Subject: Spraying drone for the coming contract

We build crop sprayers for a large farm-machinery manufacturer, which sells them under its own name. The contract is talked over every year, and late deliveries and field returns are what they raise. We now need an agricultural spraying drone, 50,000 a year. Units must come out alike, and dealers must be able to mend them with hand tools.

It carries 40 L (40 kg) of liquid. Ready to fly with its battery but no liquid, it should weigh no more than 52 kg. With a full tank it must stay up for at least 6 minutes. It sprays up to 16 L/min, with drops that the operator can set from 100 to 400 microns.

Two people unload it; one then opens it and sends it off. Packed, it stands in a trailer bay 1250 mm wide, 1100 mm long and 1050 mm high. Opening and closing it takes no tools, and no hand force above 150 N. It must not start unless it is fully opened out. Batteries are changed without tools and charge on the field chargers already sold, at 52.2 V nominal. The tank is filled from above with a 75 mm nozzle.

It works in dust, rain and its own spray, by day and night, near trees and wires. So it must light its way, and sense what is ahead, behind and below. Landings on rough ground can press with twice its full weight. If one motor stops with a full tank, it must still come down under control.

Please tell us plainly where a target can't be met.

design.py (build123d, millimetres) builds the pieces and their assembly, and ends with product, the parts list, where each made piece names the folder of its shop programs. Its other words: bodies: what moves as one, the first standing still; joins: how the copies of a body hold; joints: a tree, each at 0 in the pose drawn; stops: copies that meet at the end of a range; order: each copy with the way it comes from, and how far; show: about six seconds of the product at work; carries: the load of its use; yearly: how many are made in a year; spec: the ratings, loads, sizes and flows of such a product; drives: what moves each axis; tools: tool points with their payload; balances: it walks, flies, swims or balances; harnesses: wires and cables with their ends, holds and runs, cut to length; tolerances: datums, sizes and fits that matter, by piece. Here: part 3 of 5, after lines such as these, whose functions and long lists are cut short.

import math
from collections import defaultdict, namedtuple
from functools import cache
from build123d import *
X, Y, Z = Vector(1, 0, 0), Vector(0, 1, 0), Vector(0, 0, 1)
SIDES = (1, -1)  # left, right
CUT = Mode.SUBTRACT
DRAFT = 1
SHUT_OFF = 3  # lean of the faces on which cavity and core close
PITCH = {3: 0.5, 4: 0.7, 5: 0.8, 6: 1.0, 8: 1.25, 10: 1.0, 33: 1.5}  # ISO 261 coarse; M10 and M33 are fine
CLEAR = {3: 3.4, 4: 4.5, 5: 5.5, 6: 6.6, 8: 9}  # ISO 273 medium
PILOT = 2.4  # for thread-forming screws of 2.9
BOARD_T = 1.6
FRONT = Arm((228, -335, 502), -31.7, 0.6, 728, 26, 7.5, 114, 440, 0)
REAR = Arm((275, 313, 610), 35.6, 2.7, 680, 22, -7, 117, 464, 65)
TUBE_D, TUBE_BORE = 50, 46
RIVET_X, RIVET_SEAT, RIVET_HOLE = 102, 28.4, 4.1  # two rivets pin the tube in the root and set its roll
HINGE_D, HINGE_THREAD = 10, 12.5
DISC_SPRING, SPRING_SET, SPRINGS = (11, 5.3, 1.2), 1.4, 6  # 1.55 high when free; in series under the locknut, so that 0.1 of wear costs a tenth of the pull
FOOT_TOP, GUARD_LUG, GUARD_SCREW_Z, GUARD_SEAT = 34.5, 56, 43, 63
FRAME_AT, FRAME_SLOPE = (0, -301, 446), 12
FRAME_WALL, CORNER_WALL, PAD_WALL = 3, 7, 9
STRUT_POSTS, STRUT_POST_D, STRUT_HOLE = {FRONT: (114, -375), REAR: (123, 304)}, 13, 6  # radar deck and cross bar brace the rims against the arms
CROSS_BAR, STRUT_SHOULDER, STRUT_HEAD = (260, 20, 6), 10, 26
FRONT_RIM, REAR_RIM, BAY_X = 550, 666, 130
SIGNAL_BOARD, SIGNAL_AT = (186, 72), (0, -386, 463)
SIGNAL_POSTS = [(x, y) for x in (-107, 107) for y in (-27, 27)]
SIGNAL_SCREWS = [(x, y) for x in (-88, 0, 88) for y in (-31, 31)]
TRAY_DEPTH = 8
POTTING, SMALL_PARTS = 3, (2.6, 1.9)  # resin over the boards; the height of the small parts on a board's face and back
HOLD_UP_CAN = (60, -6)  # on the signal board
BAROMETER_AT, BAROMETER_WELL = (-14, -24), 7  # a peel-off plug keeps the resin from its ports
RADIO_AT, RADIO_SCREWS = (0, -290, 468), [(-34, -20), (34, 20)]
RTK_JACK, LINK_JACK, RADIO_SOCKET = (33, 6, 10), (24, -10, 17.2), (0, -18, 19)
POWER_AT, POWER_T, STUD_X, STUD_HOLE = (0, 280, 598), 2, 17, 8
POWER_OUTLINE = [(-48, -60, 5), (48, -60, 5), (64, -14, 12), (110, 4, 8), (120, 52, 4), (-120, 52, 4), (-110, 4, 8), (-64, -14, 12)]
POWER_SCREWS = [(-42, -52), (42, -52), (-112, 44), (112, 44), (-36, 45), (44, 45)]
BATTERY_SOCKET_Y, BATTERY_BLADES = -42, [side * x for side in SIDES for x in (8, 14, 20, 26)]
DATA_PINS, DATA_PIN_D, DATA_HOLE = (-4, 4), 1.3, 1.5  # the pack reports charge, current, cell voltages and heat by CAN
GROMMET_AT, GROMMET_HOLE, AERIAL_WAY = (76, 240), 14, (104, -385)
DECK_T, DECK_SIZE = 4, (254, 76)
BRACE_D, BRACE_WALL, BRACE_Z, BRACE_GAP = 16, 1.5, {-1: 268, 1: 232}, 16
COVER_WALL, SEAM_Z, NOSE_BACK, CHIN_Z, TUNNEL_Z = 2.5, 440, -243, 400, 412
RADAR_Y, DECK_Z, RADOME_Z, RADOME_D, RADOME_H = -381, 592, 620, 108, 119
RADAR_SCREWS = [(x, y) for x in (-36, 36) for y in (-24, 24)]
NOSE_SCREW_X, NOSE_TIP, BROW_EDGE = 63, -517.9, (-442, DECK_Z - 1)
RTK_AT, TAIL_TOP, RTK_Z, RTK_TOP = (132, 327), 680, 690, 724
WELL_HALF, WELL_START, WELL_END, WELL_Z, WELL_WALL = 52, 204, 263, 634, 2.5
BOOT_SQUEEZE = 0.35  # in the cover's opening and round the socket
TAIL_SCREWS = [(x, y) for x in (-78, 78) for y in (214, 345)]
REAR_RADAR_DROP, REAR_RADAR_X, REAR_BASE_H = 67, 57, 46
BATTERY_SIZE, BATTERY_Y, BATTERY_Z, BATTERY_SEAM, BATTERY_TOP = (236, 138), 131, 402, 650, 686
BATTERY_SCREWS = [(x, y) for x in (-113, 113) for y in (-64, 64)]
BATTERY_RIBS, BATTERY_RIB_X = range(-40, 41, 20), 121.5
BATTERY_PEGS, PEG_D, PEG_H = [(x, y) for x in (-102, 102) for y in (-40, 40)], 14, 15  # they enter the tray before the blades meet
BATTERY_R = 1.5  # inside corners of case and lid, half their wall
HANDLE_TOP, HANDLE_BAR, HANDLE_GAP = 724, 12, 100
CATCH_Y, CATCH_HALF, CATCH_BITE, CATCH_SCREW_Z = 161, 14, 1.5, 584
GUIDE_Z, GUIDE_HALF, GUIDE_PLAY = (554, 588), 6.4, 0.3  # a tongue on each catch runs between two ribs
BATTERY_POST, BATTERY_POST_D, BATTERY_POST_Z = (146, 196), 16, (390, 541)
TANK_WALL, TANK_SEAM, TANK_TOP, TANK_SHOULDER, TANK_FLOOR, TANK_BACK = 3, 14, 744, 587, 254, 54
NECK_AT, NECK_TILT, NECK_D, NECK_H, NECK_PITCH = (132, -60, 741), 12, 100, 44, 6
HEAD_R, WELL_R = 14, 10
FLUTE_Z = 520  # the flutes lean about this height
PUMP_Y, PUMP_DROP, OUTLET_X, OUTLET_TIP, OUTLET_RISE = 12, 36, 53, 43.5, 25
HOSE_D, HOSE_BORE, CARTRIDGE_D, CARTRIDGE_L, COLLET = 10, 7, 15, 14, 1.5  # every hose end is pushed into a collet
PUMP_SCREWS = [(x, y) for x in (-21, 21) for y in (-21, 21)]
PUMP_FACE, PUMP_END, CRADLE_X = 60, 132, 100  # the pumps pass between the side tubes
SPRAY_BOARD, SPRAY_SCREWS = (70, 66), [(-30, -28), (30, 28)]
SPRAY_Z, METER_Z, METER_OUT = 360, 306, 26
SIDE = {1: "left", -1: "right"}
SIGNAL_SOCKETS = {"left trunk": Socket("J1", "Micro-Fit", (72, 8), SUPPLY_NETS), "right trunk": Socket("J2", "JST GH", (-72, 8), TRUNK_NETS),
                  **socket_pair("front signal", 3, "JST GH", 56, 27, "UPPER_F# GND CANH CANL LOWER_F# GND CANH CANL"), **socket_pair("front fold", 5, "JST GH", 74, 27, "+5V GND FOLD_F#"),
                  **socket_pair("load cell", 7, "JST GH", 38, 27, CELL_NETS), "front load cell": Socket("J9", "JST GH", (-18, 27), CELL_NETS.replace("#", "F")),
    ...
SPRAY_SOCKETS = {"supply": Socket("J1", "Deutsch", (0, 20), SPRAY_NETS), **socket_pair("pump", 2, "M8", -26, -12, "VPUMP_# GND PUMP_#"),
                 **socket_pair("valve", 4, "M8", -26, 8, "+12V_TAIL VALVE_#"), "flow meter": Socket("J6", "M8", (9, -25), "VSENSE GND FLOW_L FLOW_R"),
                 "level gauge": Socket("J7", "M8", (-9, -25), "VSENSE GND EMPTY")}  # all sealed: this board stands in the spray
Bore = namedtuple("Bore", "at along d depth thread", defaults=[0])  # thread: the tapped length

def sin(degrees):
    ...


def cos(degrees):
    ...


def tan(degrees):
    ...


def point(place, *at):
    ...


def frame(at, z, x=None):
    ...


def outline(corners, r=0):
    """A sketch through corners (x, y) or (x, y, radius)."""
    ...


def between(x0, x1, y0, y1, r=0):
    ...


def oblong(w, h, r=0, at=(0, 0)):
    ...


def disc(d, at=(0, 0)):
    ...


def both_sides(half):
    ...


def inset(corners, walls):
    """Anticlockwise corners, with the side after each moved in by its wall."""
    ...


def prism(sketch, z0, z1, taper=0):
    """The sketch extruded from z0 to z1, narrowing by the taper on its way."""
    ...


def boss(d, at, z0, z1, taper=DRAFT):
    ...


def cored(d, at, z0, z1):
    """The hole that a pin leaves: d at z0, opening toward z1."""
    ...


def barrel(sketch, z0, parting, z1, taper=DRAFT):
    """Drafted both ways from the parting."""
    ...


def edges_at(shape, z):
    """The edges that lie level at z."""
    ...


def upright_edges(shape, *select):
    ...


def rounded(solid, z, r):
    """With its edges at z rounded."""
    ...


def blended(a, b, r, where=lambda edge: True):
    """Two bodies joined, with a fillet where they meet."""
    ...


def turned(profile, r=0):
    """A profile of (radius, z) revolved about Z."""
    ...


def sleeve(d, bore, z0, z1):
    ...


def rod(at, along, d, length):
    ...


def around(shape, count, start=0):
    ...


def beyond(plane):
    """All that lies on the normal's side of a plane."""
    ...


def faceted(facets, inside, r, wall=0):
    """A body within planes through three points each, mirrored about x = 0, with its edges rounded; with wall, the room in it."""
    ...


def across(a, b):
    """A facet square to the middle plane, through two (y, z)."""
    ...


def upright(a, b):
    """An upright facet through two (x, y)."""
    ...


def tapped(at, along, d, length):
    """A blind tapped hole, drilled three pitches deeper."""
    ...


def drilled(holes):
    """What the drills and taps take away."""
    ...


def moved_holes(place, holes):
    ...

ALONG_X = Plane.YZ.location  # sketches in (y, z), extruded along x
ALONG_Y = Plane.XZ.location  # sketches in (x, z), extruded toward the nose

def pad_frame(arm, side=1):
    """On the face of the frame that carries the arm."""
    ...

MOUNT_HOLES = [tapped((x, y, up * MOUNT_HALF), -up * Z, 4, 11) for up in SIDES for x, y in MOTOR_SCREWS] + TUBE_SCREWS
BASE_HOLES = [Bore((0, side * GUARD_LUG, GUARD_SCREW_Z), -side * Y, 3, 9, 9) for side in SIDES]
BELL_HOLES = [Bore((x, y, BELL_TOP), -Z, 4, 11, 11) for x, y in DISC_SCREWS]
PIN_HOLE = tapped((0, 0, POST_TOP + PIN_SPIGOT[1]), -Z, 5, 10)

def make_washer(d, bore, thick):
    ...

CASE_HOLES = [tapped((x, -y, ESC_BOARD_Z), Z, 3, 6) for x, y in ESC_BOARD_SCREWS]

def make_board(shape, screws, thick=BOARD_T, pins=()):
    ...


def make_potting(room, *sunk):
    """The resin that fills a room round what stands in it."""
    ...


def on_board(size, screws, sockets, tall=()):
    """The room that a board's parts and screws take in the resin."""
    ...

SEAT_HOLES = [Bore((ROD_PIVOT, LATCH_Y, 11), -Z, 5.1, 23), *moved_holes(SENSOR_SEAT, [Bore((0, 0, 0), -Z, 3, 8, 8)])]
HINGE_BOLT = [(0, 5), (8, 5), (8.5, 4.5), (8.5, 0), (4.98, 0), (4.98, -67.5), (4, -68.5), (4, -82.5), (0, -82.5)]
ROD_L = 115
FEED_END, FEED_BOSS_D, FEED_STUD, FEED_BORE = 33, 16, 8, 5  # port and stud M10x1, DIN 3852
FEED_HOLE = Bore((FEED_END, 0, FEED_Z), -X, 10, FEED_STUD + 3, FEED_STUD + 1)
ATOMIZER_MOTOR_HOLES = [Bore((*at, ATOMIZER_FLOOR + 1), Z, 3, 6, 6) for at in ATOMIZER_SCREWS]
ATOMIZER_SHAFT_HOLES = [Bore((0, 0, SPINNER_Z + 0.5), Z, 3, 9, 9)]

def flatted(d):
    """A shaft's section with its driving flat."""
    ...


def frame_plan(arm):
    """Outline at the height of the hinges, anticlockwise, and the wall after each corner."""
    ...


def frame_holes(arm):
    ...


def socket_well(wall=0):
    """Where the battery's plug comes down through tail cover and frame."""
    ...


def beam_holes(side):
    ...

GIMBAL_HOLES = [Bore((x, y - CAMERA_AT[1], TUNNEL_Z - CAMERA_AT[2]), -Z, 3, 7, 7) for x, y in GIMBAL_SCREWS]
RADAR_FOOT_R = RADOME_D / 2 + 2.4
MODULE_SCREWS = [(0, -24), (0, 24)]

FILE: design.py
FRONT_BASE_H = RADOME_Z - FRONT_RIM - DECK_T
EAR_TOP = DECK_Z - COVER_WALL - RADOME_Z - 0.08


def radar_base_holes(front):
    holes = [tapped((*at, 0), -Z, 3, 8) for at in MODULE_SCREWS]
    if front:
        return holes + [tapped((*at, -FRONT_BASE_H), Z, 3, 7) for at in RADAR_SCREWS] + [tapped((side * NOSE_SCREW_X, 0, EAR_TOP), -Z, 3, 8.5) for side in SIDES]
    return holes + [Bore((0, 0, -REAR_BASE_H), Z, 3, 10, 10)]


def make_front_radar_base(cast=False):
    r, foot = RADOME_D / 2, -FRONT_BASE_H
    with BuildPart() as base:
        add(turned([(11, 0), (r - 5.4, 0), (r - 5.2, 4), (r - 2.8, 4), (r - 2.56, 0), (r + 0.2, 0), (r + 0.4, -8), (r + 1.3, -8.6), (RADAR_FOOT_R, foot), (r + 0.2, foot), (r - 1.9, -3.5), (r - 2.9, -2.5), (11.2, -2.5)]))
        add([boss(8, at, -2, -13, 2) for at in MODULE_SCREWS])
        add(prism(between(-17, 17, r - 4, r + 3, 1), foot, foot + 2.5, DRAFT) - rod((0, 0, foot), Z, 2 * r + 2, 3))  # gate pad
        add([boss(7.5, at, foot, -2, -DRAFT) for at in RADAR_SCREWS])
        add([prism(between(side * (r + 0.6), side * (NOSE_SCREW_X + 4.5), -4.2, 4.2, 1.5), foot, EAR_TOP, DRAFT) for side in SIDES])
        if not cast:
            add(drilled(radar_base_holes(True)), mode=CUT)
    return base.part


REAR_RADAR_LEAD = (-20, 0)


def make_rear_radar_base(cast=False):
    r, foot = RADOME_D / 2, -REAR_BASE_H
    with BuildPart() as base:
        add(turned([(0, foot), (30.5, foot), (33.3, foot + 2.5), (37, -12), (r - 1, -8.2), (r, -7), (r + 0.4, 0), (r - 2.56, 0), (r - 2.8, 4), (r - 4.8, 4), (r - 5.2, -6), (34.7, -10), (31, foot + 4.5), (29.5, foot + FRAME_WALL), (0, foot + FRAME_WALL)]))
        add([boss(7, at, 0, foot + 1, -DRAFT) for at in MODULE_SCREWS])
        add(boss(8, (0, 0), foot + 1, foot + 8, 3))
        add(boss(GROMMET_HOLE, REAR_RADAR_LEAD, foot, foot + FRAME_WALL, -3), mode=CUT)
        if not cast:
            add(drilled(radar_base_holes(False)), mode=CUT)
    return base.part


def make_radome(hung=False):
    r = RADOME_D / 2
    with BuildPart() as dome:
        add(turned([(r, 0), (r - 3, RADOME_H, 5), (0, RADOME_H), (0, RADOME_H - COVER_WALL), (r - 2.94 - COVER_WALL, RADOME_H - COVER_WALL, 2.5), (r - COVER_WALL, 0)]))
        if hung:
            add(boss(7, (0, 0), RADOME_H - 1, RADOME_H - 10))
            add(rod((0, 0, RADOME_H), -Z, PILOT, 8.5), mode=CUT)
    return dome.part


def make_radar_module():
    with BuildPart() as radar:
        extrude(oblong(56, 60, 12), 3)
        add(sleeve(36, 0, 3, 22))
        add(prism(oblong(86, 16, 2), 22, 104))
        add([prism(oblong(5, 17.2, 0, (x, 0)), 34, 94) for x in range(-35, 36, 10)])  # aerial columns
        add([rod((*at, 0), Z, CLEAR[3], 3) for at in MODULE_SCREWS], mode=CUT)
    return radar.part


HANGER_T, HANGER_TOE = 6, 12


def make_radar_hanger():
    """About the rear brace; y up."""
    with BuildPart() as hanger:
        add(prism(outline([(-8, 0), (-9, -REAR_RADAR_DROP - HANGER_TOE, 8), (9, -REAR_RADAR_DROP - HANGER_TOE, 8), (8, 0)]), 0, HANGER_T, 2))
        add(prism(between(-4.5, 4.5, 9 - REAR_RADAR_DROP, -16, 3), 3, HANGER_T, -2), mode=CUT)
        add(boss(BRACE_D + 8, (0, 0), 0, 14, 2))
        add([cored(BRACE_D + 0.05, (0, 0), 0, 14), cored(CLEAR[3], (0, -REAR_RADAR_DROP), 0, HANGER_T)], mode=CUT)
    return hanger.part


def tray_room(size, floor, top):
    return rounded(prism(oblong(size[0] + 2, size[1] + 2, 3), floor, top, -DRAFT), floor, 1.1)


def make_signal_tray():
    w, h = SIGNAL_BOARD
    with BuildPart() as tray:
        add(prism(oblong(w + 7, h + 7, 5), -TRAY_DEPTH, 5, DRAFT))
        add([prism(oblong(22, 14, 6, (x - math.copysign(4, x), y)), -TRAY_DEPTH, 3 - TRAY_DEPTH, DRAFT) for x, y in SIGNAL_POSTS])
        add(tray_room(SIGNAL_BOARD, 2.2 - TRAY_DEPTH, 5), mode=CUT)
        add([boss(6.4, at, 2 - TRAY_DEPTH, 0) for at in SIGNAL_SCREWS])
        add([cored(PILOT - 0.1, at, -TRAY_DEPTH, 0) for at in SIGNAL_SCREWS], mode=CUT)
        add([rod((*at, -TRAY_DEPTH), Z, CLEAR[3], 3) for at in SIGNAL_POSTS], mode=CUT)
    return tray.part


def make_signal_board():
    return make_board(oblong(*SIGNAL_BOARD, 3), SIGNAL_SCREWS)

def make_signal_potting():
    return make_potting(tray_room(SIGNAL_BOARD, 2.2 - TRAY_DEPTH, BOARD_T + POTTING), make_signal_tray(), make_signal_board(),
                        *on_board(SIGNAL_BOARD, SIGNAL_SCREWS, SIGNAL_SOCKETS, [(10.8, HOLD_UP_CAN), (BAROMETER_WELL, BAROMETER_AT)]))


def make_radio_module():
    with BuildPart() as radio:
        extrude(oblong(58, 50, 4), 16)
        add([prism(oblong(14, 10, 4, (x - math.copysign(2, x), y)), 0, 3) for x, y in RADIO_SCREWS])
        add(rod(RTK_JACK, -X, 6.3, 2 * RTK_JACK[0]))  # SMA
        add([rod((side * LINK_JACK[0], *LINK_JACK[1:]), -Z, 2, 2) for side in SIDES])  # U.FL
        add(prism(oblong(22, 6, 0, RADIO_SOCKET[:2]), 16, RADIO_SOCKET[2]))
        add([rod((*at, 0), Z, CLEAR[3], 3) for at in RADIO_SCREWS], mode=CUT)
    return radio.part


# ---------------------------------------------------------------- tail and battery

def make_power_board():
    pins = [(STUD_HOLE, (side * STUD_X, BATTERY_SOCKET_Y)) for side in SIDES] + [(DATA_HOLE, (0, BATTERY_SOCKET_Y + y)) for y in DATA_PINS]
    return make_board(outline(POWER_OUTLINE), POWER_SCREWS, POWER_T, pins)


SOCKET_SIZE, SOCKET_TOP, SOCKET_EAR = (68, 22), 640, 4
SOCKET_SCREWS = POWER_SCREWS[:2]


def make_battery_socket():
    """Its ears are screwed to the frame's posts through the board, so that the solder carries no load."""
    height, ears = SOCKET_TOP - POWER_AT[2] - POWER_T, [(x, y - BATTERY_SOCKET_Y) for x, y in SOCKET_SCREWS]
    with BuildPart() as socket:
        extrude(oblong(*SOCKET_SIZE, 4), height)
        add([prism(outline([(0.7 * x, y - 4), (1.1 * x, y - 4, 3), (1.1 * x, y + 4, 3), (0.7 * x, 8)]), 0, SOCKET_EAR) - rod((x, y, 0), Z, CLEAR[3], SOCKET_EAR) for x, y in ears])
        add([rod((side * STUD_X, 0, 0), -Z, STUD_HOLE - 0.2, POWER_T + 1) for side in SIDES])
        add([prism(oblong(1.6, 14, 0, (x, 0)), height, height + 14) for x in BATTERY_BLADES])
        add([rod((0, y, -POWER_T - 1), Z, DATA_PIN_D, height + POWER_T + 10) for y in DATA_PINS])
    return socket.part


def tail_plan(wall):
    corners = frame_plan(REAR)[0]
    grown = inset(corners, [wall - (REAR_RIM - pad_frame(REAR).position.Z) * tan(REAR.droop)] * len(corners))
    return outline(grown, 4)


def tail_room():
    return rounded(prism(tail_plan(COVER_WALL), REAR_RIM, TAIL_TOP - COVER_WALL, 6), TAIL_TOP - COVER_WALL, COVER_WALL / 2)


def make_tail_cover():
    with BuildPart() as cover:
        add(prism(tail_plan(0), REAR_RIM, TAIL_TOP, 6))
        add([boss(43, (side * RTK_AT[0], RTK_AT[1]), TAIL_TOP - 2, RTK_Z, 6) for side in SIDES])
        fillet(cover.edges(Select.NEW), COVER_WALL / 2)
        add(tail_room(), mode=CUT)
        for side in SIDES:
            at = (side * RTK_AT[0], RTK_AT[1])
            add([rounded(boss(38, at, TAIL_TOP - 3, RTK_Z - COVER_WALL, 6), RTK_Z - COVER_WALL, COVER_WALL / 2), rod((*at, TAIL_TOP), Z, 12, 20)], mode=CUT)
        add([beyond(Plane((0, 196, REAR_RIM), z_dir=(0, -1, 0.1))), socket_well()], mode=CUT)
        add(prism(between(-10, 10, 352.6, 356, 1), REAR_RIM, REAR_RIM + 2, DRAFT))  # lifting tab
        for at in TAIL_SCREWS:
            add(boss(8, at, TAIL_TOP - 1, REAR_RIM))
            add(boss(CLEAR[3], at, TAIL_TOP, REAR_RIM, -DRAFT), mode=CUT)
    return cover.part


def make_socket_boot():
    """Closes the tail round the battery socket, and drains into the battery's bay."""
    with BuildPart() as boot:
        add([socket_well(-BOOT_SQUEEZE), prism(between(-WELL_HALF - 7, WELL_HALF + 7, 180, WELL_END + 7, 12), TAIL_TOP + WELL_WALL, TAIL_TOP, 3)])
        add([socket_well(WELL_WALL), beyond(Plane((0, WELL_START, TAIL_TOP + WELL_WALL), z_dir=(0, -1, -tan(DRAFT))))], mode=CUT)
        add(prism(oblong(*(size - 2 * BOOT_SQUEEZE for size in SOCKET_SIZE[:2]), 4 - BOOT_SQUEEZE, (0, POWER_AT[1] + BATTERY_SOCKET_Y)), WELL_Z - BOOT_SQUEEZE, WELL_Z + WELL_WALL), mode=CUT)
    return boot.part


def make_rtk_dome():
    h = RTK_TOP - RTK_Z
    with BuildPart() as dome:
        add(turned([(19, 0), (17.5, h, 4), (0, h), (0, h - 2), (15.6, h - 2, 2), (17, 0)]))
    return dome.part


def make_rtk_aerial():
    with BuildPart() as aerial:
        add(turned([(0, 0), (16.8, 0), (16.8, 2), (11, 2), (11, 28), (0, 28)]))
    return aerial.part


def battery_plan(wall=0):
    w, h = BATTERY_SIZE[0] / 2, BATTERY_SIZE[1] / 2
    return inset(both_sides([(w - 14, -h), (w, 14 - h), (w, h - 14), (w - 14, h)]), [wall] * 8)


PLUG_Y, PLUG_SIZE = POWER_AT[1] + BATTERY_SOCKET_Y - BATTERY_Y, (76, 26)


def lid_nose(wall=0):
    return between(wall - 46, 46 - wall, 40, PLUG_Y + 20 - wall, 8 - wall)


def make_battery_case():
    floor = BATTERY_Z + 3
    with BuildPart() as case:
        add(prism(outline(battery_plan(), 8), BATTERY_SEAM, BATTERY_Z, 0.6))
        fillet(case.edges().group_by(Axis.Z)[0], BATTERY_R + 3)
        add([prism(between(side * (BATTERY_SIZE[0] / 2 - 8), side * BATTERY_RIB_X, y - 4, y + 4), BATTERY_SEAM, BATTERY_Z + 8, 0.6) for side in SIDES for y in BATTERY_RIBS])
        fillet(upright_edges(case, Select.NEW), BATTERY_R / 2)
        add([boss(PEG_D, at, BATTERY_Z, BATTERY_Z - PEG_H, 6) for at in BATTERY_PEGS] + [boss(7, (0, 0), BATTERY_Z, BATTERY_Z - PEG_H, 2)])  # feet
        add(prism(lid_nose(), BATTERY_SEAM, BATTERY_SEAM - 3, DRAFT) - prism(oblong(*PLUG_SIZE, 4, (0, PLUG_Y)), BATTERY_SEAM, BATTERY_SEAM - 3))  # floor of the lid's nose
        fillet(edges_at(case, BATTERY_SEAM - 3).sort_by(Axis.Y)[0], BATTERY_R)
        add([boss(8.4, at, BATTERY_SEAM, BATTERY_SEAM - 12) - cored(PILOT - 0.1, at, BATTERY_SEAM - 12, BATTERY_SEAM) for at in BATTERY_SCREWS])
        add(rounded(prism(outline(battery_plan(3), 5), BATTERY_SEAM, floor, 0.6), floor, BATTERY_R), mode=CUT)
        flute = prism(oblong(BATTERY_SIZE[0] - 3.2, 8), BATTERY_SEAM, BATTERY_Z + 11, 0.6)
        add([Pos(0, y) * flute.fillet(BATTERY_R / 2, upright_edges(flute)) for y in BATTERY_RIBS], mode=CUT)
        add([rounded(boss(PEG_D - 5, at, floor, floor - PEG_H, 6), floor - PEG_H, BATTERY_R) for at in BATTERY_PEGS], mode=CUT)
    return case.part


def hand_hole():
    return ALONG_Y * prism(between(-HANDLE_GAP / 2, HANDLE_GAP / 2, BATTERY_TOP + 2, HANDLE_TOP - HANDLE_BAR, 3), 16, -16, -0.6)


def make_battery_lid():
    roof, trough = HANDLE_TOP - 3, HANDLE_TOP - HANDLE_BAR + 3

    def body(wall):
        plans = ((outline(battery_plan(wall), 8 - wall), BATTERY_TOP - wall), (lid_nose(wall), BATTERY_TOP - 4 - wall))
        lid, nose = (rounded(prism(plan, BATTERY_SEAM, top, 4), top, BATTERY_R + 3 - wall) for plan, top in plans)
        return blended(lid, nose, BATTERY_R, lambda edge: edge.center().Z > BATTERY_SEAM + 1)

    with BuildPart() as lid:
        add(body(0))
        add(prism(oblong(150, 28, 6), BATTERY_TOP - 1, HANDLE_TOP, 3))
        fillet(lid.edges(Select.NEW) + edges_at(lid, HANDLE_TOP), BATTERY_R)
        add([boss(8.4, at, BATTERY_SEAM, BATTERY_SEAM + 3) - rod((*at, BATTERY_SEAM), Z, 3.2, 3) for at in BATTERY_SCREWS])
        add([body(3), hand_hole()], mode=CUT)
        add([rounded(prism(oblong(19.5, 22, 3, (side * 62, 0)), BATTERY_TOP - 4, roof, 1.5), roof, BATTERY_R) for side in SIDES], mode=CUT)  # the handle's posts are hollow
        add(rounded(prism(oblong(HANDLE_GAP + 2, 19.5, 2), HANDLE_TOP, trough, DRAFT), trough, BATTERY_R), mode=CUT)
        add(rod((0, 40, BATTERY_TOP - 4), Z, 16.4, 5), mode=CUT)  # power button
    return lid.part


def make_cell_stack():
    floor = BATTERY_Z + 3
    with BuildPart() as stack:
        add([prism(oblong(14.2, 118, 2, ((i - 6.5) * 14.6, 0)), floor, BATTERY_SEAM - 8) for i in range(14)])
        add(prism(oblong(200, 100), floor + 10, BATTERY_SEAM + 8))
        add(prism(between(-38, 38, 20, PLUG_Y + 13, 4), BATTERY_SEAM + 2, BATTERY_SEAM + 24))  # management board and switch
        add(prism(oblong(*PLUG_SIZE, 4, (0, PLUG_Y)), SOCKET_TOP + 1.5, BATTERY_SEAM + 2))  # the tray carries the battery, not the socket
        add(rod((0, 40, BATTERY_SEAM + 24), Z, 16, BATTERY_TOP - BATTERY_SEAM - 23))
        for x in BATTERY_BLADES:
            add([prism(oblong(1.6, 17, 0, (x, PLUG_Y)), SOCKET_TOP, SOCKET_TOP + 16), prism(oblong(4.6, 20, 0, (x, PLUG_Y)), SOCKET_TOP + 1.5, SOCKET_TOP + 4.5, 28)], mode=CUT)
        add([rod((0, PLUG_Y + y, SOCKET_TOP), Z, DATA_PIN_D, 11) for y in DATA_PINS], mode=CUT)
    return stack.part


POST_END_HOLES = [tapped((0, 0, z), up * Z, 5, 14) for z, up in zip(BATTERY_POST_Z, SIDES)]


def make_battery_post():
    with BuildPart() as post:
        add(sleeve(BATTERY_POST_D, 0, *BATTERY_POST_Z))
        add(drilled(POST_END_HOLES), mode=CUT)
    return post.part


def make_battery_tray():
    """Hangs on both posts; four sockets take the battery's pegs."""
    (x, y), low = BATTERY_POST, BATTERY_POST_Z[0] - 4
    corners = both_sides([(84, y - 18, 2), (84, y - 123), (120, y - 123), (122, y - 67), (x + 12, y - 14), (x + 12, y + 12)])
    pegs, posts = [(u, BATTERY_Y + v) for u, v in BATTERY_PEGS], [(side * x, y) for side in SIDES]
    with BuildPart() as tray:
        add(prism(outline(corners, 7), low, BATTERY_Z, DRAFT))
        add(prism(outline(inset(corners, [4] * len(corners)), 3), low + 4, BATTERY_Z, -DRAFT), mode=CUT)
        add([boss(PEG_D + 7, peg, low + 1, BATTERY_Z) for peg in pegs])
        for side, post in zip(SIDES, posts):
            add(Pos(*post) * Rot(0, 0, -90 - side * 42) * prism(between(0, 89, -1.5, 1.5), low + 1, BATTERY_Z, DRAFT))
            add(boss(BATTERY_POST_D + 7, post, low + 1, low + 24))
        fillet(edges_at(tray, low + 4), 1.5)
        for post in posts:
            add([boss(BATTERY_POST_D + 0.25, post, low + 4, low + 24, -0.5), rod((*post, low), Z, CLEAR[5], 5)], mode=CUT)
        add([boss(PEG_D + 0.6, peg, BATTERY_Z, low, 6) for peg in pegs], mode=CUT)
    return tray.part


def bay_wall(z):
    """How far the side of the battery's bay is from the middle."""
    return BAY_X - (z - pad_frame(REAR).position.Z) * tan(REAR.droop)


def catch_frame(side):
    """x outward, y up."""
    return Pos(0, CATCH_Y, 0) * Rot(0, 0, 90 - 90 * side) * ALONG_Y


CATCH_SEAT = catch_frame(1).inverse() * Pos(bay_wall(CATCH_SCREW_Z), CATCH_Y, CATCH_SCREW_Z) * Rot(0, -90 - REAR.droop, 0)  # z into the bay
CATCH_FOOT, CATCH_SCREWS = 4.4, [(up, y) for up in (0, -22) for y in (-9.8, 9.8)]
CATCH_HOLES = moved_holes(CATCH_SEAT, [Bore((*at, CATCH_FOOT), -Z, CLEAR[3], CATCH_FOOT + 1) for at in CATCH_SCREWS])


def make_battery_catch(moulded=False):
    """Its tongue guides the battery, and its hook snaps over the two ribs beside it; a thumb pushes it aside."""
    face, back, top, (low, high) = BATTERY_RIB_X - 0.05, BATTERY_RIB_X + 2.8, BATTERY_TOP + 6, GUIDE_Z
    foot = [tuple(point(CATCH_SEAT, up, 0, out))[:2] for up, out in ((5.5, CATCH_FOOT), (low - 1 - CATCH_SCREW_Z, CATCH_FOOT), (low - 1 - CATCH_SCREW_Z, 0), (7, 0))]
    hook = [(face, top), (face, BATTERY_SEAM + 10), (BATTERY_RIB_X - CATCH_BITE, BATTERY_SEAM + 2), (BATTERY_RIB_X - CATCH_BITE, BATTERY_SEAM + 0.4), (face, BATTERY_SEAM + 0.4)]
    flank = [(BATTERY_SIZE[0] / 2 + GUIDE_PLAY - (BATTERY_SEAM - z) * tan(0.6), z) for z in (high, low)]
    tongue = [*flank, (bay_wall(low) - 2, low), (bay_wall(high) - 3, high), (face + 1, high + 9)]
    with BuildPart() as catch:
        profile = outline([*foot, (back, CATCH_SCREW_Z + 17, 4), (back, top), *hook, (face, CATCH_SCREW_Z + 14, 4)])
        add(barrel(outline(tongue), -GUIDE_HALF, 0, GUIDE_HALF, 0.6))
        pocket = outline([(face - 1.2, low + 3, 2), (face + 12, low + 3), (face + 12, high + 8), (face + 3.6, high + 8), (face - 0.9, high - 0.8, 2)])
        leaf = barrel(profile, -CATCH_HALF, 0, CATCH_HALF, 0.6)
        add([rounded((prism(pocket, side * GUIDE_HALF, side * 1.5, 2) - leaf).solids().sort_by(Axis.X)[0], side * 1.5, 1.2) for side in SIDES], mode=CUT)
        add(leaf)
        if not moulded:
            add(drilled(CATCH_HOLES), mode=CUT)
    return catch.part


# ---------------------------------------------------------------- tank and pumps

NECK = Pos(NECK_AT) * Rot(NECK_TILT, 0, 0)
MOUTH = NECK * Pos(0, 0, NECK_H) * Rot(0, 0, -90)
THREAD_START, THREAD_TURNS, THREAD_HALF, THREAD_H = -13, 1.5, 1.3, 1.6


def tank_chambers(wall):
    """Head, well and neck."""
    def flat(*levels):
        return [across((0, z), (1, z)) for z in levels]

    def flanks(x, aft=0.3):
        return [upright((x, TANK_SEAM), (x - 100 * tan(draft), TANK_SEAM + run)) for run, draft in ((-100, 0.3), (100, aft))]

    head = faceted([*flat(TANK_SHOULDER, TANK_TOP), *flanks(211, 5), across((TANK_BACK + 5, 0), (TANK_BACK + 5, 1)), upright((210, -146), (90, -302)), across((-302, 0), (-302, 1)),
                    across((-130, TANK_TOP), (-275, 700)), across((-275, 700), (-302, 652)), [(211, 0, 708), (211, 1, 708), (192, 0, TANK_TOP)],
                    [(210, -146, 702), (90, -302, 656), (184, -130, TANK_TOP)], across((TANK_BACK + 5, 722), (TANK_BACK - 10, TANK_TOP))], (0, -80, 670), HEAD_R, wall)
    well = faceted([*flat(TANK_FLOOR, 650), *flanks(135), across((TANK_BACK, 0), (TANK_BACK, 1)), across((-229, 0), (-229, 1)),
                    upright((134, -190), (110, -229)), upright((135, 26), (116, TANK_BACK)), across((-229, 322), (-140, TANK_FLOOR)),
                    [(135, TANK_SEAM, 306), (135, 50, 308), (122, TANK_SEAM, TANK_FLOOR)], [(135, TANK_SEAM, 306), (134, -172, 384), (122, TANK_SEAM, TANK_FLOOR)]], (0, -80, 450), WELL_R, wall)
    steps = [(140, -8), (132.6, -22), (132.2, -94), (129.6, -102), (128.6, -290), (160, -290), (160, -8)]  # the flutes are steps, which leave the mould
    relief = Pos(0, 0, FLUTE_Z) * Rot(-FRAME_SLOPE, 0, 0) * prism(outline(inset(steps, [-wall] * len(steps))), -360, 200)
    channel = both_sides([(44, -240), (27, -223, 6 + wall)])
    well -= prism(outline([(*at, *corner[2:]) for at, corner in zip(inset(channel, [-wall] * 4), channel)]), 200, 700)
    hand_channel = ALONG_Y * prism(outline(both_sides([(30 + 0.3 * wall, TANK_TOP - 16 - wall, 12 + wall), (70 + 0.3 * wall, TANK_TOP + 10 - wall)])), -80, 300)
    dented = head - hand_channel
    head = dented.solid().fillet(8 - wall, new_edges(head, hand_channel, combined=dented))
    return head, (well - relief - relief.mirror(Plane.YZ)), NECK * sleeve(NECK_D - 2 * wall, 0, -30, NECK_H + wall)


def tank_body(wall=0):
    body, *chambers = tank_chambers(wall)
    for chamber in chambers:
        joined = body + chamber
        body = joined.solid().fillet(4 + wall, new_edges(body, chamber, combined=joined))
    return body


SUMP = Pos(0, PUMP_Y, TANK_FLOOR - PUMP_DROP)
TANK_HOLES = moved_holes(SUMP, [Bore((0, 0, PUMP_DROP), Z, 22, TANK_WALL + 3)])


def thread_flank(height):
    """Half the thread's width, so far off the neck."""
    return THREAD_HALF - height * tan(30)


def neck_thread():
    r = NECK_D / 2
    section = outline([(r + h, THREAD_START + up * thread_flank(h)) for h, up in ((-0.5, -1), (THREAD_H, -1), (THREAD_H, 1), (-0.5, 1))])
    helix = Edge.make_helix(NECK_PITCH, THREAD_TURNS * NECK_PITCH, r, (0, 0, THREAD_START))
    return MOUTH * Solid.sweep(Plane.XZ * section, helix, is_frenet=True)


def make_tank():
    with BuildPart() as tank:
        add(tank_body())
        add(neck_thread())
        add(tank_body(TANK_WALL), mode=CUT)
        add(drilled(TANK_HOLES), mode=CUT)
    return tank.part


GASKET_D, GASKET_BORE, GASKET_T, CAP_SKIRT = NECK_D + 4.6, NECK_D - 14, 2, 18
GASKET_SQUEEZE, CAP_LUGS = 0.3, range(30, 360, 60)
VENT_AT, VENT_D = (-18, 0, 11), 10  # lets in air for 24 L/min


def on_thread(profile, angle, span):
    """A short arc of a profile (off the neck, over the thread's middle)."""
    section = Plane.XZ * Pos(NECK_D / 2, THREAD_START + NECK_PITCH * angle / 360) * outline(profile)
    return Rot(0, 0, angle - span / 2) * Solid.revolve(section, span, Axis.Z)


def cap_windows():
    """Outside the gasket's seat; the tapered steel that forms the lugs' flanks comes through them."""
    flank = [(h, -thread_flank(h) - 0.12) for h in (0.25, 2.4)]
    (tip, low), high, windows = flank[0], 22, []
    for angle in CAP_LUGS:
        wedge = Rot(0, 0, angle) * Pos(NECK_D / 2, 0, THREAD_START + NECK_PITCH * angle / 360) * prism(oblong(10, 10.6), low - 1, high + 1, -SHUT_OFF)
        windows.append(on_thread([*flank, (2.7, high), (tip - (high - low) * tan(SHUT_OFF), high)], angle, 18) & wedge)
    return windows


def make_tank_cap():
    r, roof = NECK_D / 2, GASKET_T - GASKET_SQUEEZE
    with BuildPart() as cap:
        add(turned([(r + 2.2, -CAP_SKIRT), (r + 8, -CAP_SKIRT), (r + 7.8, 3 - CAP_SKIRT), (r + 5.4, 3 - CAP_SKIRT), (r + 5, roof + 1.8), (r + 4, roof + 2.8), (r - 5, roof + 2.8), (r - 7.6, 12.8), (r - 9, 14), (0, 14), (0, 11),
                    (r - 10.2, 11), (r - 7.2, roof), (r + 2, roof)]))
        add([on_thread([(0.4, -3.4), (3, -3.4), (3, 0), (0.3, 0)], angle, 11) for angle in CAP_LUGS])
        add(cap_windows(), mode=CUT)
        add(around(prism(between(r + 4, r + 11, -2, 2, 1), -CAP_SKIRT, 3, 2), 12))
        add(prism(oblong(3.4, 70, 1), 13, 23, 2))
        arch = outline(both_sides([(8, -CAP_SKIRT, 0), (7.4, -2, 7)]))
        add(ALONG_Y * prism(arch, r + 4, r + 14) & prism(between(-12, 12, -r - 13.5, 0), -CAP_SKIRT, 0, 2))  # thumb lug
        add(prism(between(-4.5, 4.5, -r - 11, -r - 6, 1.5), -CAP_SKIRT, -7, 2), mode=CUT)
        add(rod(VENT_AT, Z, VENT_D, 3), mode=CUT)
    return cap.part


def make_cap_gasket():
    return make_washer(GASKET_D, GASKET_BORE, GASKET_T)


def make_vent_valve():
    r = VENT_D / 2 + 0.15
    with BuildPart() as valve:
        add(turned([(0, -10), (1, -10), (r - 0.6, -2.5), (r + 0.8, 0), (r, 0), (r, 3), (r + 2, 3), (r + 2, 4.2), (3.5, 4.2), (3.5, -2.5), (0, -9)]))
    return valve.part


TEE_HALF, TEE_FLANGE_R, INLET_D = 32, 24, 22
BOWL_D, BOWL_END, BASKET_D, BASKET_TOP = 39, -24, 24, PUMP_DROP - 3.5
STRAINER_HOLE, STRAINER_THREAD = Bore((0, 0, BOWL_END), Z, 33, 10, 10), 7.5


def make_sump_tee(moulded=False):
    r = BOWL_D / 2
    with BuildPart() as tee:
        add([ALONG_X * sleeve(INLET_D + 6, 0, -TEE_HALF, TEE_HALF), turned([(0, BOWL_END), (r, BOWL_END), (r, PUMP_DROP - 3.5), (TEE_FLANGE_R, PUMP_DROP - 2.5), (TEE_FLANGE_R, PUMP_DROP), (0, PUMP_DROP)])])
        add(sump_cores(), mode=CUT)
        if not moulded:
            add(rod(*STRAINER_HOLE[:4]), mode=CUT)
    return tee.part


def sump_cores():
    r = INLET_D / 2
    sides = [frame((0, 0, 0), side * X) * turned([(0, 0), (r - 0.6, 0), (r - 0.4, TEE_HALF - 10), (r, TEE_HALF - 10), (r + 0.1, TEE_HALF), (0, TEE_HALF)]) for side in SIDES]
    bowl = boss(STRAINER_HOLE.d - PITCH[STRAINER_HOLE.d], (0, 0), BOWL_END, BASKET_TOP, 0.5)
    return [*(side - bowl for side in sides), boss(20, (0, 0), PUMP_DROP, BASKET_TOP), bowl]


def make_strainer():
    """Unscrews by its wing from under the tank, and brings the dirt out in its basket."""
    r, plug, floor = BASKET_D / 2, STRAINER_HOLE.d / 2, BOWL_END + STRAINER_THREAD
    with BuildPart() as strainer:
        add(turned([(0, BOWL_END - 4), (BOWL_D / 2, BOWL_END - 4, 1), (BOWL_D / 2, BOWL_END), (plug, BOWL_END), (plug, floor), (r, floor), (r, BASKET_TOP), (r - 1.5, BASKET_TOP), (r - 1.5, floor), (0, floor)]))
        add(prism(oblong(4, 34, 1.5), BOWL_END - 4, BOWL_END - 15))
        add(around(prism(between(r - 3, r + 1, -3.4, 3.4), floor + 3, BASKET_TOP - 3), 8), mode=CUT)  # mesh
    return strainer.part


def outlet_bore():
    """The cartridge's seat is straight, and 0.1 tight."""
    seat, r = OUTLET_TIP - CARTRIDGE_L, (CARTRIDGE_D - 0.1) / 2
    return frame((0, 0, OUTLET_X), X) * turned([(0, 18), (3.4, 18), (HOSE_BORE / 2, seat), (r, seat), (r, OUTLET_TIP - 0.6), (r + 0.4, OUTLET_TIP), (0, OUTLET_TIP)])


def hose_port(mouth, out):
    """A push-in port with its release collar, and the room of the hose in it."""
    r, place = CARTRIDGE_D / 2, frame(mouth, out)
    body = turned([(0, -COLLET - CARTRIDGE_L), (r, -COLLET - CARTRIDGE_L), (r, -COLLET), (6, -COLLET), (6, -1), (7, -1), (7, 0), (0, 0)])
    return place * body, place * turned([(0, -17), (HOSE_BORE / 2, -17), (HOSE_BORE / 2, -CARTRIDGE_L), (HOSE_D / 2 + 0.1, -CARTRIDGE_L), (HOSE_D / 2 + 0.1, 0), (0, 0)])


PUMP_MOUTH = (OUTLET_TIP + COLLET, 0, OUTLET_X)


def make_hose_cartridge():
    body, room = hose_port(PUMP_MOUTH, X)
    with BuildPart() as cartridge:
        add(body)
        add(room, mode=CUT)
    return cartridge.part


def make_pump_volute():
    """z along the pump from the aircraft's middle, x along the outlet."""
    start = TEE_HALF - 10
    with BuildPart() as volute:
        add(turned([(8.6, start), (INLET_D / 2, start), (INLET_D / 2 + 0.2, 44), (23.2, 44), (24.7, 45.5), (25.2, OUTLET_X), (25, PUMP_FACE), (21, PUMP_FACE), (20.8, 47), (8.2, 47)]))
        add([barrel(disc(10.6, at), 48, OUTLET_X, PUMP_FACE) for at in PUMP_SCREWS])
        add(frame((0, 0, OUTLET_X), X) * turned([(0, 22), (5.5, 22), (5.5, 26), (10, 28.5), (10, OUTLET_TIP), (0, OUTLET_TIP)]))
        add(outlet_bore(), mode=CUT)
        add([cored(PILOT - 0.1, at, 48, PUMP_FACE) for at in PUMP_SCREWS], mode=CUT)
    return volute.part


SEPARATOR_T, CAN_END, SEAL_D, SEAL_CORD = 4, 82, 44, 2


def make_pump_separator():
    back, groove = PUMP_FACE + SEPARATOR_T, PUMP_FACE + 0.8 * SEAL_CORD
    with BuildPart() as separator:
        add([boss(d, at, PUMP_FACE, back, 2) for d, at in [(54, (0, 0)), *[(10, at) for at in PUMP_SCREWS]]])
        add(turned([(0, back - 1), (15, back - 1), (15, back), (13, back, 1), (12.8, CAN_END, 3), (3.6, CAN_END, 1), (3.5, CAN_END + 6), (0, CAN_END + 6)]))
        add([rounded(boss(22.6, (0, 0), PUMP_FACE, CAN_END - 2, 0.6), CAN_END - 2, 1), rod((0, 0, CAN_END - 2), Z, 2.97, 6)], mode=CUT)
        add(rounded(sleeve(SEAL_D + 2 * SEAL_CORD + 0.8, SEAL_D - 0.8, PUMP_FACE, groove), groove, 0.3), mode=CUT)  # face seal, ISO 3601
        add([boss(3.2, at, PUMP_FACE, back, -2) for at in PUMP_SCREWS], mode=CUT)
    return separator.part


def make_pump_seal():
    with BuildPart() as seal:
        Torus((SEAL_D + SEAL_CORD) / 2, SEAL_CORD / 2)
    return seal.part


def make_pump_spindle():
    barbs = [(r, CAN_END + z + lead) for z in (-0.5, 1, 2.5) for r, lead in ((1.5, 0), (1.5, 0.6), (1.3, 1.5))]
    with BuildPart() as pin:
        add(turned([(0, 51.8), (3, 51.8), (3, 53.8), (1.5, 53.8), *barbs, (0, CAN_END + 4)]))
    return pin.part


VANE_FRONT, SHROUD_Z, SHROUD_D = 48, (56.5, 59), 22  # the vanes stand free beyond a small shroud, which keeps the thrust on the spindle's head to 11 N
BUSH_D, BUSH_BORE, BUSH_FLANGE, BUSH_END = 6, 3.06, (8, 2.5), CAN_END - 2.2
HUB_END = BUSH_END - 0.8  # only the bush meets the can's floor
IMPELLER_BORE = Bore((0, 0, SHROUD_Z[0]), Z, BUSH_D + 0.1, 24)


def make_impeller(moulded=False):
    front, back = SHROUD_Z
    with BuildPart() as impeller:
        add(turned([(2.9, front), (SHROUD_D / 2 - 0.1, front), (SHROUD_D / 2, back), (5.9, back), (5.8, 64), (4.97, 64), (4.82, HUB_END), (2.65, HUB_END)]))
        add(around(prism(outline([(7, -1), (13.5, 0.2), (18.4, 4.6), (17.2, 6), (12.6, 2), (7, 1)]), back, VANE_FRONT, DRAFT), 6))
        if not moulded:
            add(drilled([IMPELLER_BORE]), mode=CUT)
    return impeller.part


def make_impeller_bush():
    flange, thick = BUSH_FLANGE
    with BuildPart() as bush:
        add([sleeve(flange, BUSH_BORE, SHROUD_Z[0] - thick, SHROUD_Z[0]), sleeve(BUSH_D, BUSH_BORE, SHROUD_Z[0], BUSH_END)])
    return bush.part


def make_impeller_magnet():
    with BuildPart() as magnet:
        add(sleeve(20, 10, 64, 78))
    return magnet.part


PUMP_MOTOR_Z = (CAN_END + 16, PUMP_END - COVER_WALL)
PUMP_MOTOR_HOLES = [Bore((0, y, PUMP_MOTOR_Z[1]), -Z, 3, 7, 7) for y in (-12.5, 12.5)]


def make_drive_magnet():
    with BuildPart() as cup:
        add(turned([(13.8, 65.5), (19, 65.5), (19, CAN_END + 10), (6, CAN_END + 10), (6, CAN_END + 15), (0, CAN_END + 15), (0, CAN_END + 7), (13.8, CAN_END + 7)]))
        add(prism(flatted(5.04), CAN_END, CAN_END + 15), mode=CUT)
    return cup.part


def make_pump_stator():
    front, back = PUMP_MOTOR_Z
    with BuildPart() as motor:
        add(sleeve(42, 0, front, back))
        add([sleeve(5.1, 0, front, back - 8), sleeve(24, 0, front + 4.9, back - 10.9)], mode=CUT)
        add(drilled(PUMP_MOTOR_HOLES), mode=CUT)
    return motor.part


def make_pump_rotor():
    front, back = PUMP_MOTOR_Z
    with BuildPart() as rotor:
        add([sleeve(5, 0, front - 1, back - 9), sleeve(23, 0, front + 5, back - 11), prism(flatted(5), CAN_END + 7, front - 1)])
    return rotor.part


PUMP_LEAD_HOLE = Bore((26, 0, PUMP_END - 13), -X, 10, 5)


def make_pump_housing(cast=False):
    start = PUMP_FACE + SEPARATOR_T
    with BuildPart() as housing:
        add(boss(52, (0, 0), start, PUMP_END, 0.6))
        fillet(housing.edges().group_by(Axis.Z)[-1], 4)
        add([boss(10, at, start, start + 3, 2) for at in PUMP_SCREWS])
        add(boss(47, (0, 0), start, PUMP_END - COVER_WALL, 0.6), mode=CUT)
        add([rod((*at, start), Z, 3.2, 3) for at in PUMP_SCREWS] + [rod(h.at, Z, CLEAR[3], 3) for h in PUMP_MOTOR_HOLES], mode=CUT)
        if not cast:
            add(drilled([PUMP_LEAD_HOLE]), mode=CUT)
    return housing.part


def make_pump_cradle():
    """About the pump, y up: open toward the tail, so that the motor, unscrewed and drawn 25 off its can, snaps out. The tank stands on its spur when it is lifted out."""
    bore, mouth = 52, 45
    corners = both_sides([(3, -46), (17, -35), (37, -15), (37, 15), (22, PUMP_DROP)])
    notches = [disc(8.6, tuple(point(Rot(0, 0, OUTLET_RISE), *at, 0))[:2]) for at in PUMP_SCREWS]  # a driver reaches the pump's screws
    with BuildPart() as cradle:
        add(barrel(outline(corners, 3), -2, 0, 2, 0.6))
        add(barrel(disc(bore + 7), -8, 0, 8))
        add(barrel((disc(bore) + [between(0, 40, -mouth / 2, mouth / 2), *notches]).face(), -8, 0, 8, -0.6), mode=CUT)
    return cradle.part


SPRAY = frame((0, TANK_BACK, SPRAY_Z), Y, -X)  # on the tank's back: y up, z aft
METER_SCREWS = [(side * 20, METER_Z - SPRAY_Z) for side in SIDES]
METER_SEAT, TRAY_FLOOR, TRAY_RIM = 12, 2.4, 14.5
GAUGE_Z, GAUGE_D = 278, 20
GAUGE_SCREW = (18, GAUGE_Z - SPRAY_Z)


def make_spray_tray():
    w, h = SPRAY_BOARD
    with BuildPart() as tray:
        add(prism(oblong(w + 7, h + 7, 5), 0, TRAY_RIM, DRAFT))
        add(prism(between(-28, 28, GAUGE_Z - SPRAY_Z - 12, -h / 2, 5), 0, TRAY_FLOOR, DRAFT))
        add(tray_room(SPRAY_BOARD, TRAY_FLOOR, TRAY_RIM), mode=CUT)
        for spots, top in ((SPRAY_SCREWS, TRAY_DEPTH + 1), ([*METER_SCREWS, GAUGE_SCREW], METER_SEAT)):
            add([boss(6.8, at, 2, top) for at in spots])
            add([cored(PILOT - 0.1, at, 0, top) for at in spots], mode=CUT)
    return tray.part


def make_spray_board():
    return make_board(oblong(*SPRAY_BOARD, 2), SPRAY_SCREWS)


def make_spray_potting():
    seat = Pos(0, 0, TRAY_DEPTH + 1)
    return make_potting(tray_room(SPRAY_BOARD, TRAY_FLOOR, seat.position.Z + BOARD_T + POTTING), make_spray_tray(),
                        *(seat * shape for shape in (make_spray_board(), *on_board(SPRAY_BOARD, SPRAY_SCREWS, SPRAY_SOCKETS))))


def make_level_gauge():
    seat = METER_SEAT - TRAY_FLOOR
    with BuildPart() as gauge:
        add(sleeve(GAUGE_D, 0, 0, seat + 3))
        add(prism(between(0, GAUGE_SCREW[0] + 5, -5, 5, 2), seat, seat + 3))
        add(rod((GAUGE_SCREW[0], 0, seat), Z, 3.2, 3), mode=CUT)
    return gauge.part


def make_flow_meter():
    """Two channels on one bar; y up, z aft of the tank."""
    with BuildPart() as meter:
        add(prism(oblong(2 * OUTLET_X, 20), METER_SEAT, METER_SEAT + 3))
        add(prism(oblong(24, 20, 2), METER_SEAT, METER_SEAT + 14))
        for side in SIDES:
            add(prism(oblong(26, 24, 3, (side * OUTLET_X, 0)), METER_SEAT, 2 * METER_OUT - METER_SEAT))
            port, room = hose_port((side * OUTLET_X, -20, METER_OUT), -Y)
            add(port)
            add([room, rod((side * OUTLET_X, -20, METER_OUT), Y, HOSE_BORE, 40), rod((side * OUTLET_X, 3, METER_OUT), Y, 12, 10)], mode=CUT)
        add([rod((x, 0, METER_SEAT), Z, 3.2, 3) for x, _ in METER_SCREWS], mode=CUT)
    return meter.part


VALVE_WAY = Vector(cos(50), 0, sin(50))
VALVE_KNEE = Vector(9, 0, 9)
VALVE_MOUTH = VALVE_KNEE + VALVE_WAY * 26


def make_solenoid_valve():
    port, room = hose_port(VALVE_MOUTH, VALVE_WAY)
    with BuildPart() as valve:
        add([sleeve(12, 0, -8, 0), prism(oblong(26, 22, 4), 0, 18), Pos(-3, 0) * sleeve(20, 0, 18, 48), rod(VALVE_KNEE, VALVE_WAY, 12, 12), port])
        add([rod((0, 0, -8), Z, 7, 20), rod((0, 0, VALVE_KNEE.Z), X, 6.6, 11), rod(VALVE_KNEE, VALVE_WAY, HOSE_BORE, 12), room], mode=CUT)
    return valve.part

# ---------------------------------------------------------------- standard parts

CAP_HEADS = {4: (7, 3), 5: (8.5, 4), 6: (10, 5)}  # ISO 4762: head, key
BUTTON_HEADS = {3: (5.7, 1.65, 2), 4: (7.6, 2.2, 2.5), 5: (9.5, 2.75, 3), 6: (10.5, 3.3, 4), 8: (14, 4.4, 5)}  # ISO 7380: head, height, key
WASHER_M8 = (16, 8.4, 1.6)  # ISO 7089
WIDE_WASHER_M5 = (15, 5.3, 1.2)  # ISO 7093
THIN_NUT = (8, 5, 2.5)  # ISO 4035
LOCKNUTS = {5: (8, 4.7, 6.2), 6: (10, 5.2, 7), 8: (13, 6.8, 9.2)}  # ISO 7040: flats, hexagon, height


def make_screw(standard, d, length):
    with BuildPart() as screw:
        if standard == "TAPPING":
            add(turned([(0, -length), (0.3, -length), (d / 2, 0.8 * d - length), (d / 2, 0), (2.75, 0), (2.75, 1.4), (1.8, 2.4), (0, 2.4)]))
            add([prism(oblong(2.8, 0.7), 1.2, 3), prism(oblong(0.7, 2.8), 1.2, 3)], mode=CUT)
        else:
            head, height, key = (CAP_HEADS[d][0], d, CAP_HEADS[d][1]) if standard == "ISO4762" else BUTTON_HEADS[d]
            crown = [(head / 2, 0.9 * d), (0.45 * head, d)] if standard == "ISO4762" else [(head / 2, 0.3 * height), (0.28 * head, height)]
            add(turned([(0, -length), (0.38 * d, -length), (d / 2, 0.12 * d - length), (d / 2, 0), (head / 2, 0), *crown, (0, height)]))
            with BuildSketch(Plane.XY.offset(height)):
                RegularPolygon(key / 2, 6, major_radius=False)
            extrude(amount=-0.57 * height, mode=CUT)
    return screw.part


GUARD_SHOULDER = GUARD_SEAT - GUARD_LUG


def make_shoulder_screw(d, length, thread_d, thread_l, head, height, key):
    with BuildPart() as screw:
        add(turned([(0, -length - thread_l), (thread_d / 2, -length - thread_l), (thread_d / 2, -length), (d / 2, -length), (d / 2, 0), (head / 2, 0), (head / 2, height), (0, height)]))
        with BuildSketch(Plane.XY.offset(height)):
            RegularPolygon(key / 2, 6, major_radius=False)
        extrude(amount=-2, mode=CUT)
    return screw.part


def make_guard_screw():
    """Its shoulder seats on the motor base, so that it can be tightened without crushing the foam."""
    return make_shoulder_screw(4, GUARD_SHOULDER, 3, 5, 7, 3, 2)


def make_strut_screw():
    """Its shoulder fits strut and post, and carries their 2300 N in shear."""
    return make_shoulder_screw(STRUT_HOLE - 0.02, STRUT_SHOULDER, 5, 9.5, 10, 4.5, 3)


def make_blind_rivet():
    back = TUBE_BORE / 2 - 0.2 - RIVET_SEAT
    with BuildPart() as rivet:
        add(turned([(0, 0.5), (1.2, 0.5), (1.2, 1.7), (2.7, 1.4), (4.2, 0.6), (4.2, 0), (2, 0), (2, back), (2.9, back - 0.4), (2.9, back - 2), (1.8, back - 4.5), (0, back - 4.5)]))
    return rivet.part


def make_disc_spring():
    """As pressed by the shut latch."""
    d, bore, thick = DISC_SPRING
    with BuildPart() as spring:
        add(turned([(d / 2, 0), (d / 2, thick), (bore / 2 + 0.5, SPRING_SET), (bore / 2, SPRING_SET), (bore / 2, SPRING_SET - thick), (d / 2 - 0.5, 0)]))
    return spring.part


def make_locknut(d):
    flats, hexagon, height = LOCKNUTS[d]
    with BuildPart() as nut:
        with BuildSketch():
            RegularPolygon(flats / 2, 6, major_radius=False)
        extrude(amount=hexagon)
        add(boss(0.94 * flats, (0, 0), hexagon, height, 20))
        add(rod((0, 0, 0), Z, d, height), mode=CUT)
    return nut.part


def make_thin_nut():
    flats, d, height = THIN_NUT
    with BuildPart() as nut:
        with BuildSketch():
            RegularPolygon(flats / 2, 6, major_radius=False)
            Circle(d / 2, mode=CUT)
        extrude(amount=height)
    return nut.part


def make_grommet():
    r = GROMMET_HOLE / 2
    with BuildPart() as grommet:
        add(turned([(4, -2), (r + 2, -2), (r + 2, 0), (r, 0), (r, FRAME_WALL), (r + 1.2, FRAME_WALL), (r - 0.5, FRAME_WALL + 2), (4, FRAME_WALL + 2)]))
    return grommet.part


def make_sensor_magnet():
    with BuildPart() as magnet:
        add(sleeve(6, 0, 0, 3))
    return magnet.part


# ---------------------------------------------------------------- pieces, places and order

pieces, places, bodies = {}, defaultdict(list), defaultdict(list, frame=[])
joins, joints, stops, drives, order = [], [], [], [], []
at_of = {}  # each copy's place


def made(name, material, finish, holes=(), **more):
    threads = [thread(h.at, h.along, h.d, h.thread) for h in holes if h.thread] + more.pop("threads", [])
    pieces[name] = {"folder": name.lower().replace(" ", "_"), "material": material, "finish": finish, **({"threads": threads} if threads else {}), **more}


def bought(name, sold_as, material=None, finish=None, grams=None, holes=(), threads=(), **more):
    threads = [*(thread(h.at, h.along, h.d, h.thread) for h in holes), *threads]
    pieces[name] = {k: v for k, v in dict(bought=sold_as, material=material, finish=finish, grams=grams, threads=threads, **more).items() if v}


def thread(at, along, d, length, male=False, pitch=None):
    return {"male": male, "d": d, "pitch": pitch or PITCH[d], "from": Vector(at), "to": Vector(at) + along * length}


CASTING, NYLON, BLEND, ALLOY = "aluminium A380", "PA6-GF30", "PC-ABS", "aluminium 6061-T6"
BLACK, GRAPHITE, GUNMETAL, GREY, DARK = "#1f2124 paint", "#2c2e31 plastic", "#55585c paint", "#aeb1b1 paint", "#3b3d40 paint"
BLADES = {(hand, lower): f"{'Lower' if lower else 'Upper'} blade {'CCW' if hand > 0 else 'CW'}" for lower in (False, True) for hand in SIDES}
CORES = {1: "Blade core CCW", -1: "Blade core CW"}
END = {-1: "Front", 1: "Rear"}

for end, arm in ((-1, FRONT), (1, REAR)):
    made(f"{END[end]} frame", CASTING, BLACK, frame_holes(arm))
    made(f"{END[end]} arm clip", NYLON, GRAPHITE)
    made(f"{END[end]} brace", ALLOY, BLACK)
    made(f"{END[end]} radar base", CASTING, "#6c7074 paint" if end < 0 else DARK, radar_base_holes(end < 0))
    made(f"{END[end]} radome", "ASA", "#b4b6b6 plastic" if end < 0 else "#d6d8d9 plastic")
    bought(f"{END[end]} arm tube", "roll-wrapped carbon fibre tube 50 x 46 with a glass ply under the joints, ends ground to h9 and chamfered, slotted and drilled", "carbon fibre", "#2b2c2e plastic", 290 if end < 0 else 300)
    for side in SIDES:
        made(f"{END[end]} {SIDE[side]} leg bracket", NYLON, GRAPHITE)
for side in SIDES:
    made(f"Side tube {SIDE[side]}", ALLOY, BLACK, beam_holes(side))
for name in (*BLADES.values(), *CORES.values()):
    made(name, NYLON, "#56595f plastic")
for name in ("Controller saddle", "Lance shell A", "Lance shell B", "Atomizer lid", "Lower disc", "Upper disc", "Disc cap", "Brace tee A", "Brace tee B", "Foot shoe", "Radar hanger", "Signal tray",
             "Battery tray", "Battery catch"):
    made(name, NYLON, GRAPHITE)
made("Atomizer housing", CASTING, "#2c2e31 paint", [FEED_HOLE])  # both cans carry their motors' 20 W into the downwash
made("Pump housing", CASTING, "#2c2e31 paint")
made("Motor mount", ALLOY, BLACK, MOUNT_HOLES)
made("Motor base", CASTING, BLACK, BASE_HOLES)
made("Motor bell", CASTING, GUNMETAL, BELL_HOLES)
made("Motor shaft", "stainless steel 420", "stainless steel")
made("Propeller disc", CASTING, BLACK)
made("Pivot pin", "stainless steel 304", "stainless steel", [PIN_HOLE])
made("Blade clamp", "aluminium 5052-H32", DARK)
made("Rubber washer", "rubber EPDM", "black rubber")
made("Arm bung", "rubber EPDM", "black rubber")
made("Pod guard", "foam", "#2a2b2d plastic")
made("Controller case", CASTING, DARK, CASE_HOLES)
made("Indicator lens", "PC", "#9a9c9c plastic")
made("Thermal pad", "silicone", "grey rubber")
made("Hinge seat", CASTING, BLACK, SEAT_HOLES)
made("Arm stub", ALLOY, BLACK)
made("Cross bar", ALLOY, "aluminium")
made("Arm root", CASTING, BLACK)
made("Friction plate", "acetal (POM)", "grey plastic")
made("Hinge bolt", "stainless steel 304", "stainless steel", threads=[thread((0, 0, HINGE_BOLT[-1][1]), Z, 8, HINGE_THREAD, True)])
made("Cross shaft", "stainless steel 420", "stainless steel")
made("Wear plate", "stainless steel 304", "stainless steel")
made("Tank strap", "stainless steel 304", "stainless steel")
made("Latch handle", CASTING, BLACK)
made("Lance spindle", ALLOY, BLACK)
made("Spindle collar", ALLOY, "aluminium")
made("Landing hoop", ALLOY, "#2b2e32 paint")
made("Battery post", ALLOY, GUNMETAL, POST_END_HOLES)
made("Drip shield", BLEND, GRAPHITE)
made("Socket boot", "rubber EPDM", "black rubber")
for name in ("Nose cover", "Chin cover", "Tail cover"):
    made(name, BLEND, GREY)
made("RTK dome", "ASA", "#c4c5c3 plastic")
made("Lamp bezel", "ASA", "#3b3d42 plastic")
made("Gimbal bracket", CASTING, GUNMETAL, GIMBAL_HOLES)
made("Radar deck", "aluminium 5052-H32", "aluminium")
made("Battery case", "PC-ABS V0", "#303234 plastic")
made("Battery lid", "PC-ABS V0", "#8e9192 plastic")
made("Tank", "HDPE", "#e9e9e7 plastic")
made("Tank cap", "PP", "#4f4542 plastic")
made("Cap gasket", "rubber FKM", "black rubber")
made("Sump tee", "HDPE", GRAPHITE, [STRAINER_HOLE])
for name in ("Tank seat", "Tank lug", "Pump volute", "Pump cradle", "Spray tray"):
    made(name, "HDPE", GRAPHITE)
for name in ("Pump separator", "Impeller"):
    made(name, "PPS-GF40", "#3a342c plastic")
for name in ("Controller board", "Power board", "Signal board", "Spray board"):
    made(name, "FR4", "#1c2a22 paint")
for name, grams in (("Controller", 24), ("Signal", 125), ("Spray", 47)):  # the power board is varnished, under the closed tail cover
    bought(f"{name} potting", "soft polyurethane potting compound, poured", "polyurethane rubber", "clear", grams)

ROTOR_MOTOR = "frameless outrunner motor 100 x 33, 48 KV, 52 V 4000 W"
bought("Stator", ROTOR_MOTOR, "copper", "copper", 790)
bought("Magnet ring", ROTOR_MOTOR, "steel", GUNMETAL, 380)
bought("Bearing inner", "BEARING 6805")
bought("Bearing outer", "BEARING 6805")
bought("Circlip", "shaft circlip DIN 471 25 x 1.2, groove 23.9 x 1.3", "spring steel", "blackened spring steel", 1.8)
bought("PTFE washer", "ptfe washer 12.2 x 30 x 1", "PTFE", "white plastic", 1.3)
bought("Latch rod", "eye bolt M5x115, eye 12 x 8, stainless A2-70", "stainless steel 304", "blackened steel", 19, threads=[thread((ROD_L, 0, 0), -X, 5, 34, True)])
bought("Fold sensor", "potted Hall switch 5 V with lead", "plastic", GRAPHITE, 5)
bought("Grommet", "rubber grommet, hole 14, wall 3, bore 8", "rubber EPDM", "black rubber", 1)
bought("Sensor magnet", "MAGNET 6x3")
bought("Atomizer stator", "sealed brushless motor 36 x 28 with driver, 52 V 150 W, 16000 rpm", "aluminium", DARK, 95, ATOMIZER_MOTOR_HOLES)
bought("Atomizer rotor", pieces["Atomizer stator"]["bought"], "stainless steel 316", "stainless steel", 35, ATOMIZER_SHAFT_HOLES)
bought("Feed elbow", "push-in hose elbow M10x1 with face seal, hose 10 mm", "PP", GRAPHITE, 5, threads=[thread(FEED_HOLE.at, -X, FEED_HOLE.d, FEED_STUD, True)])
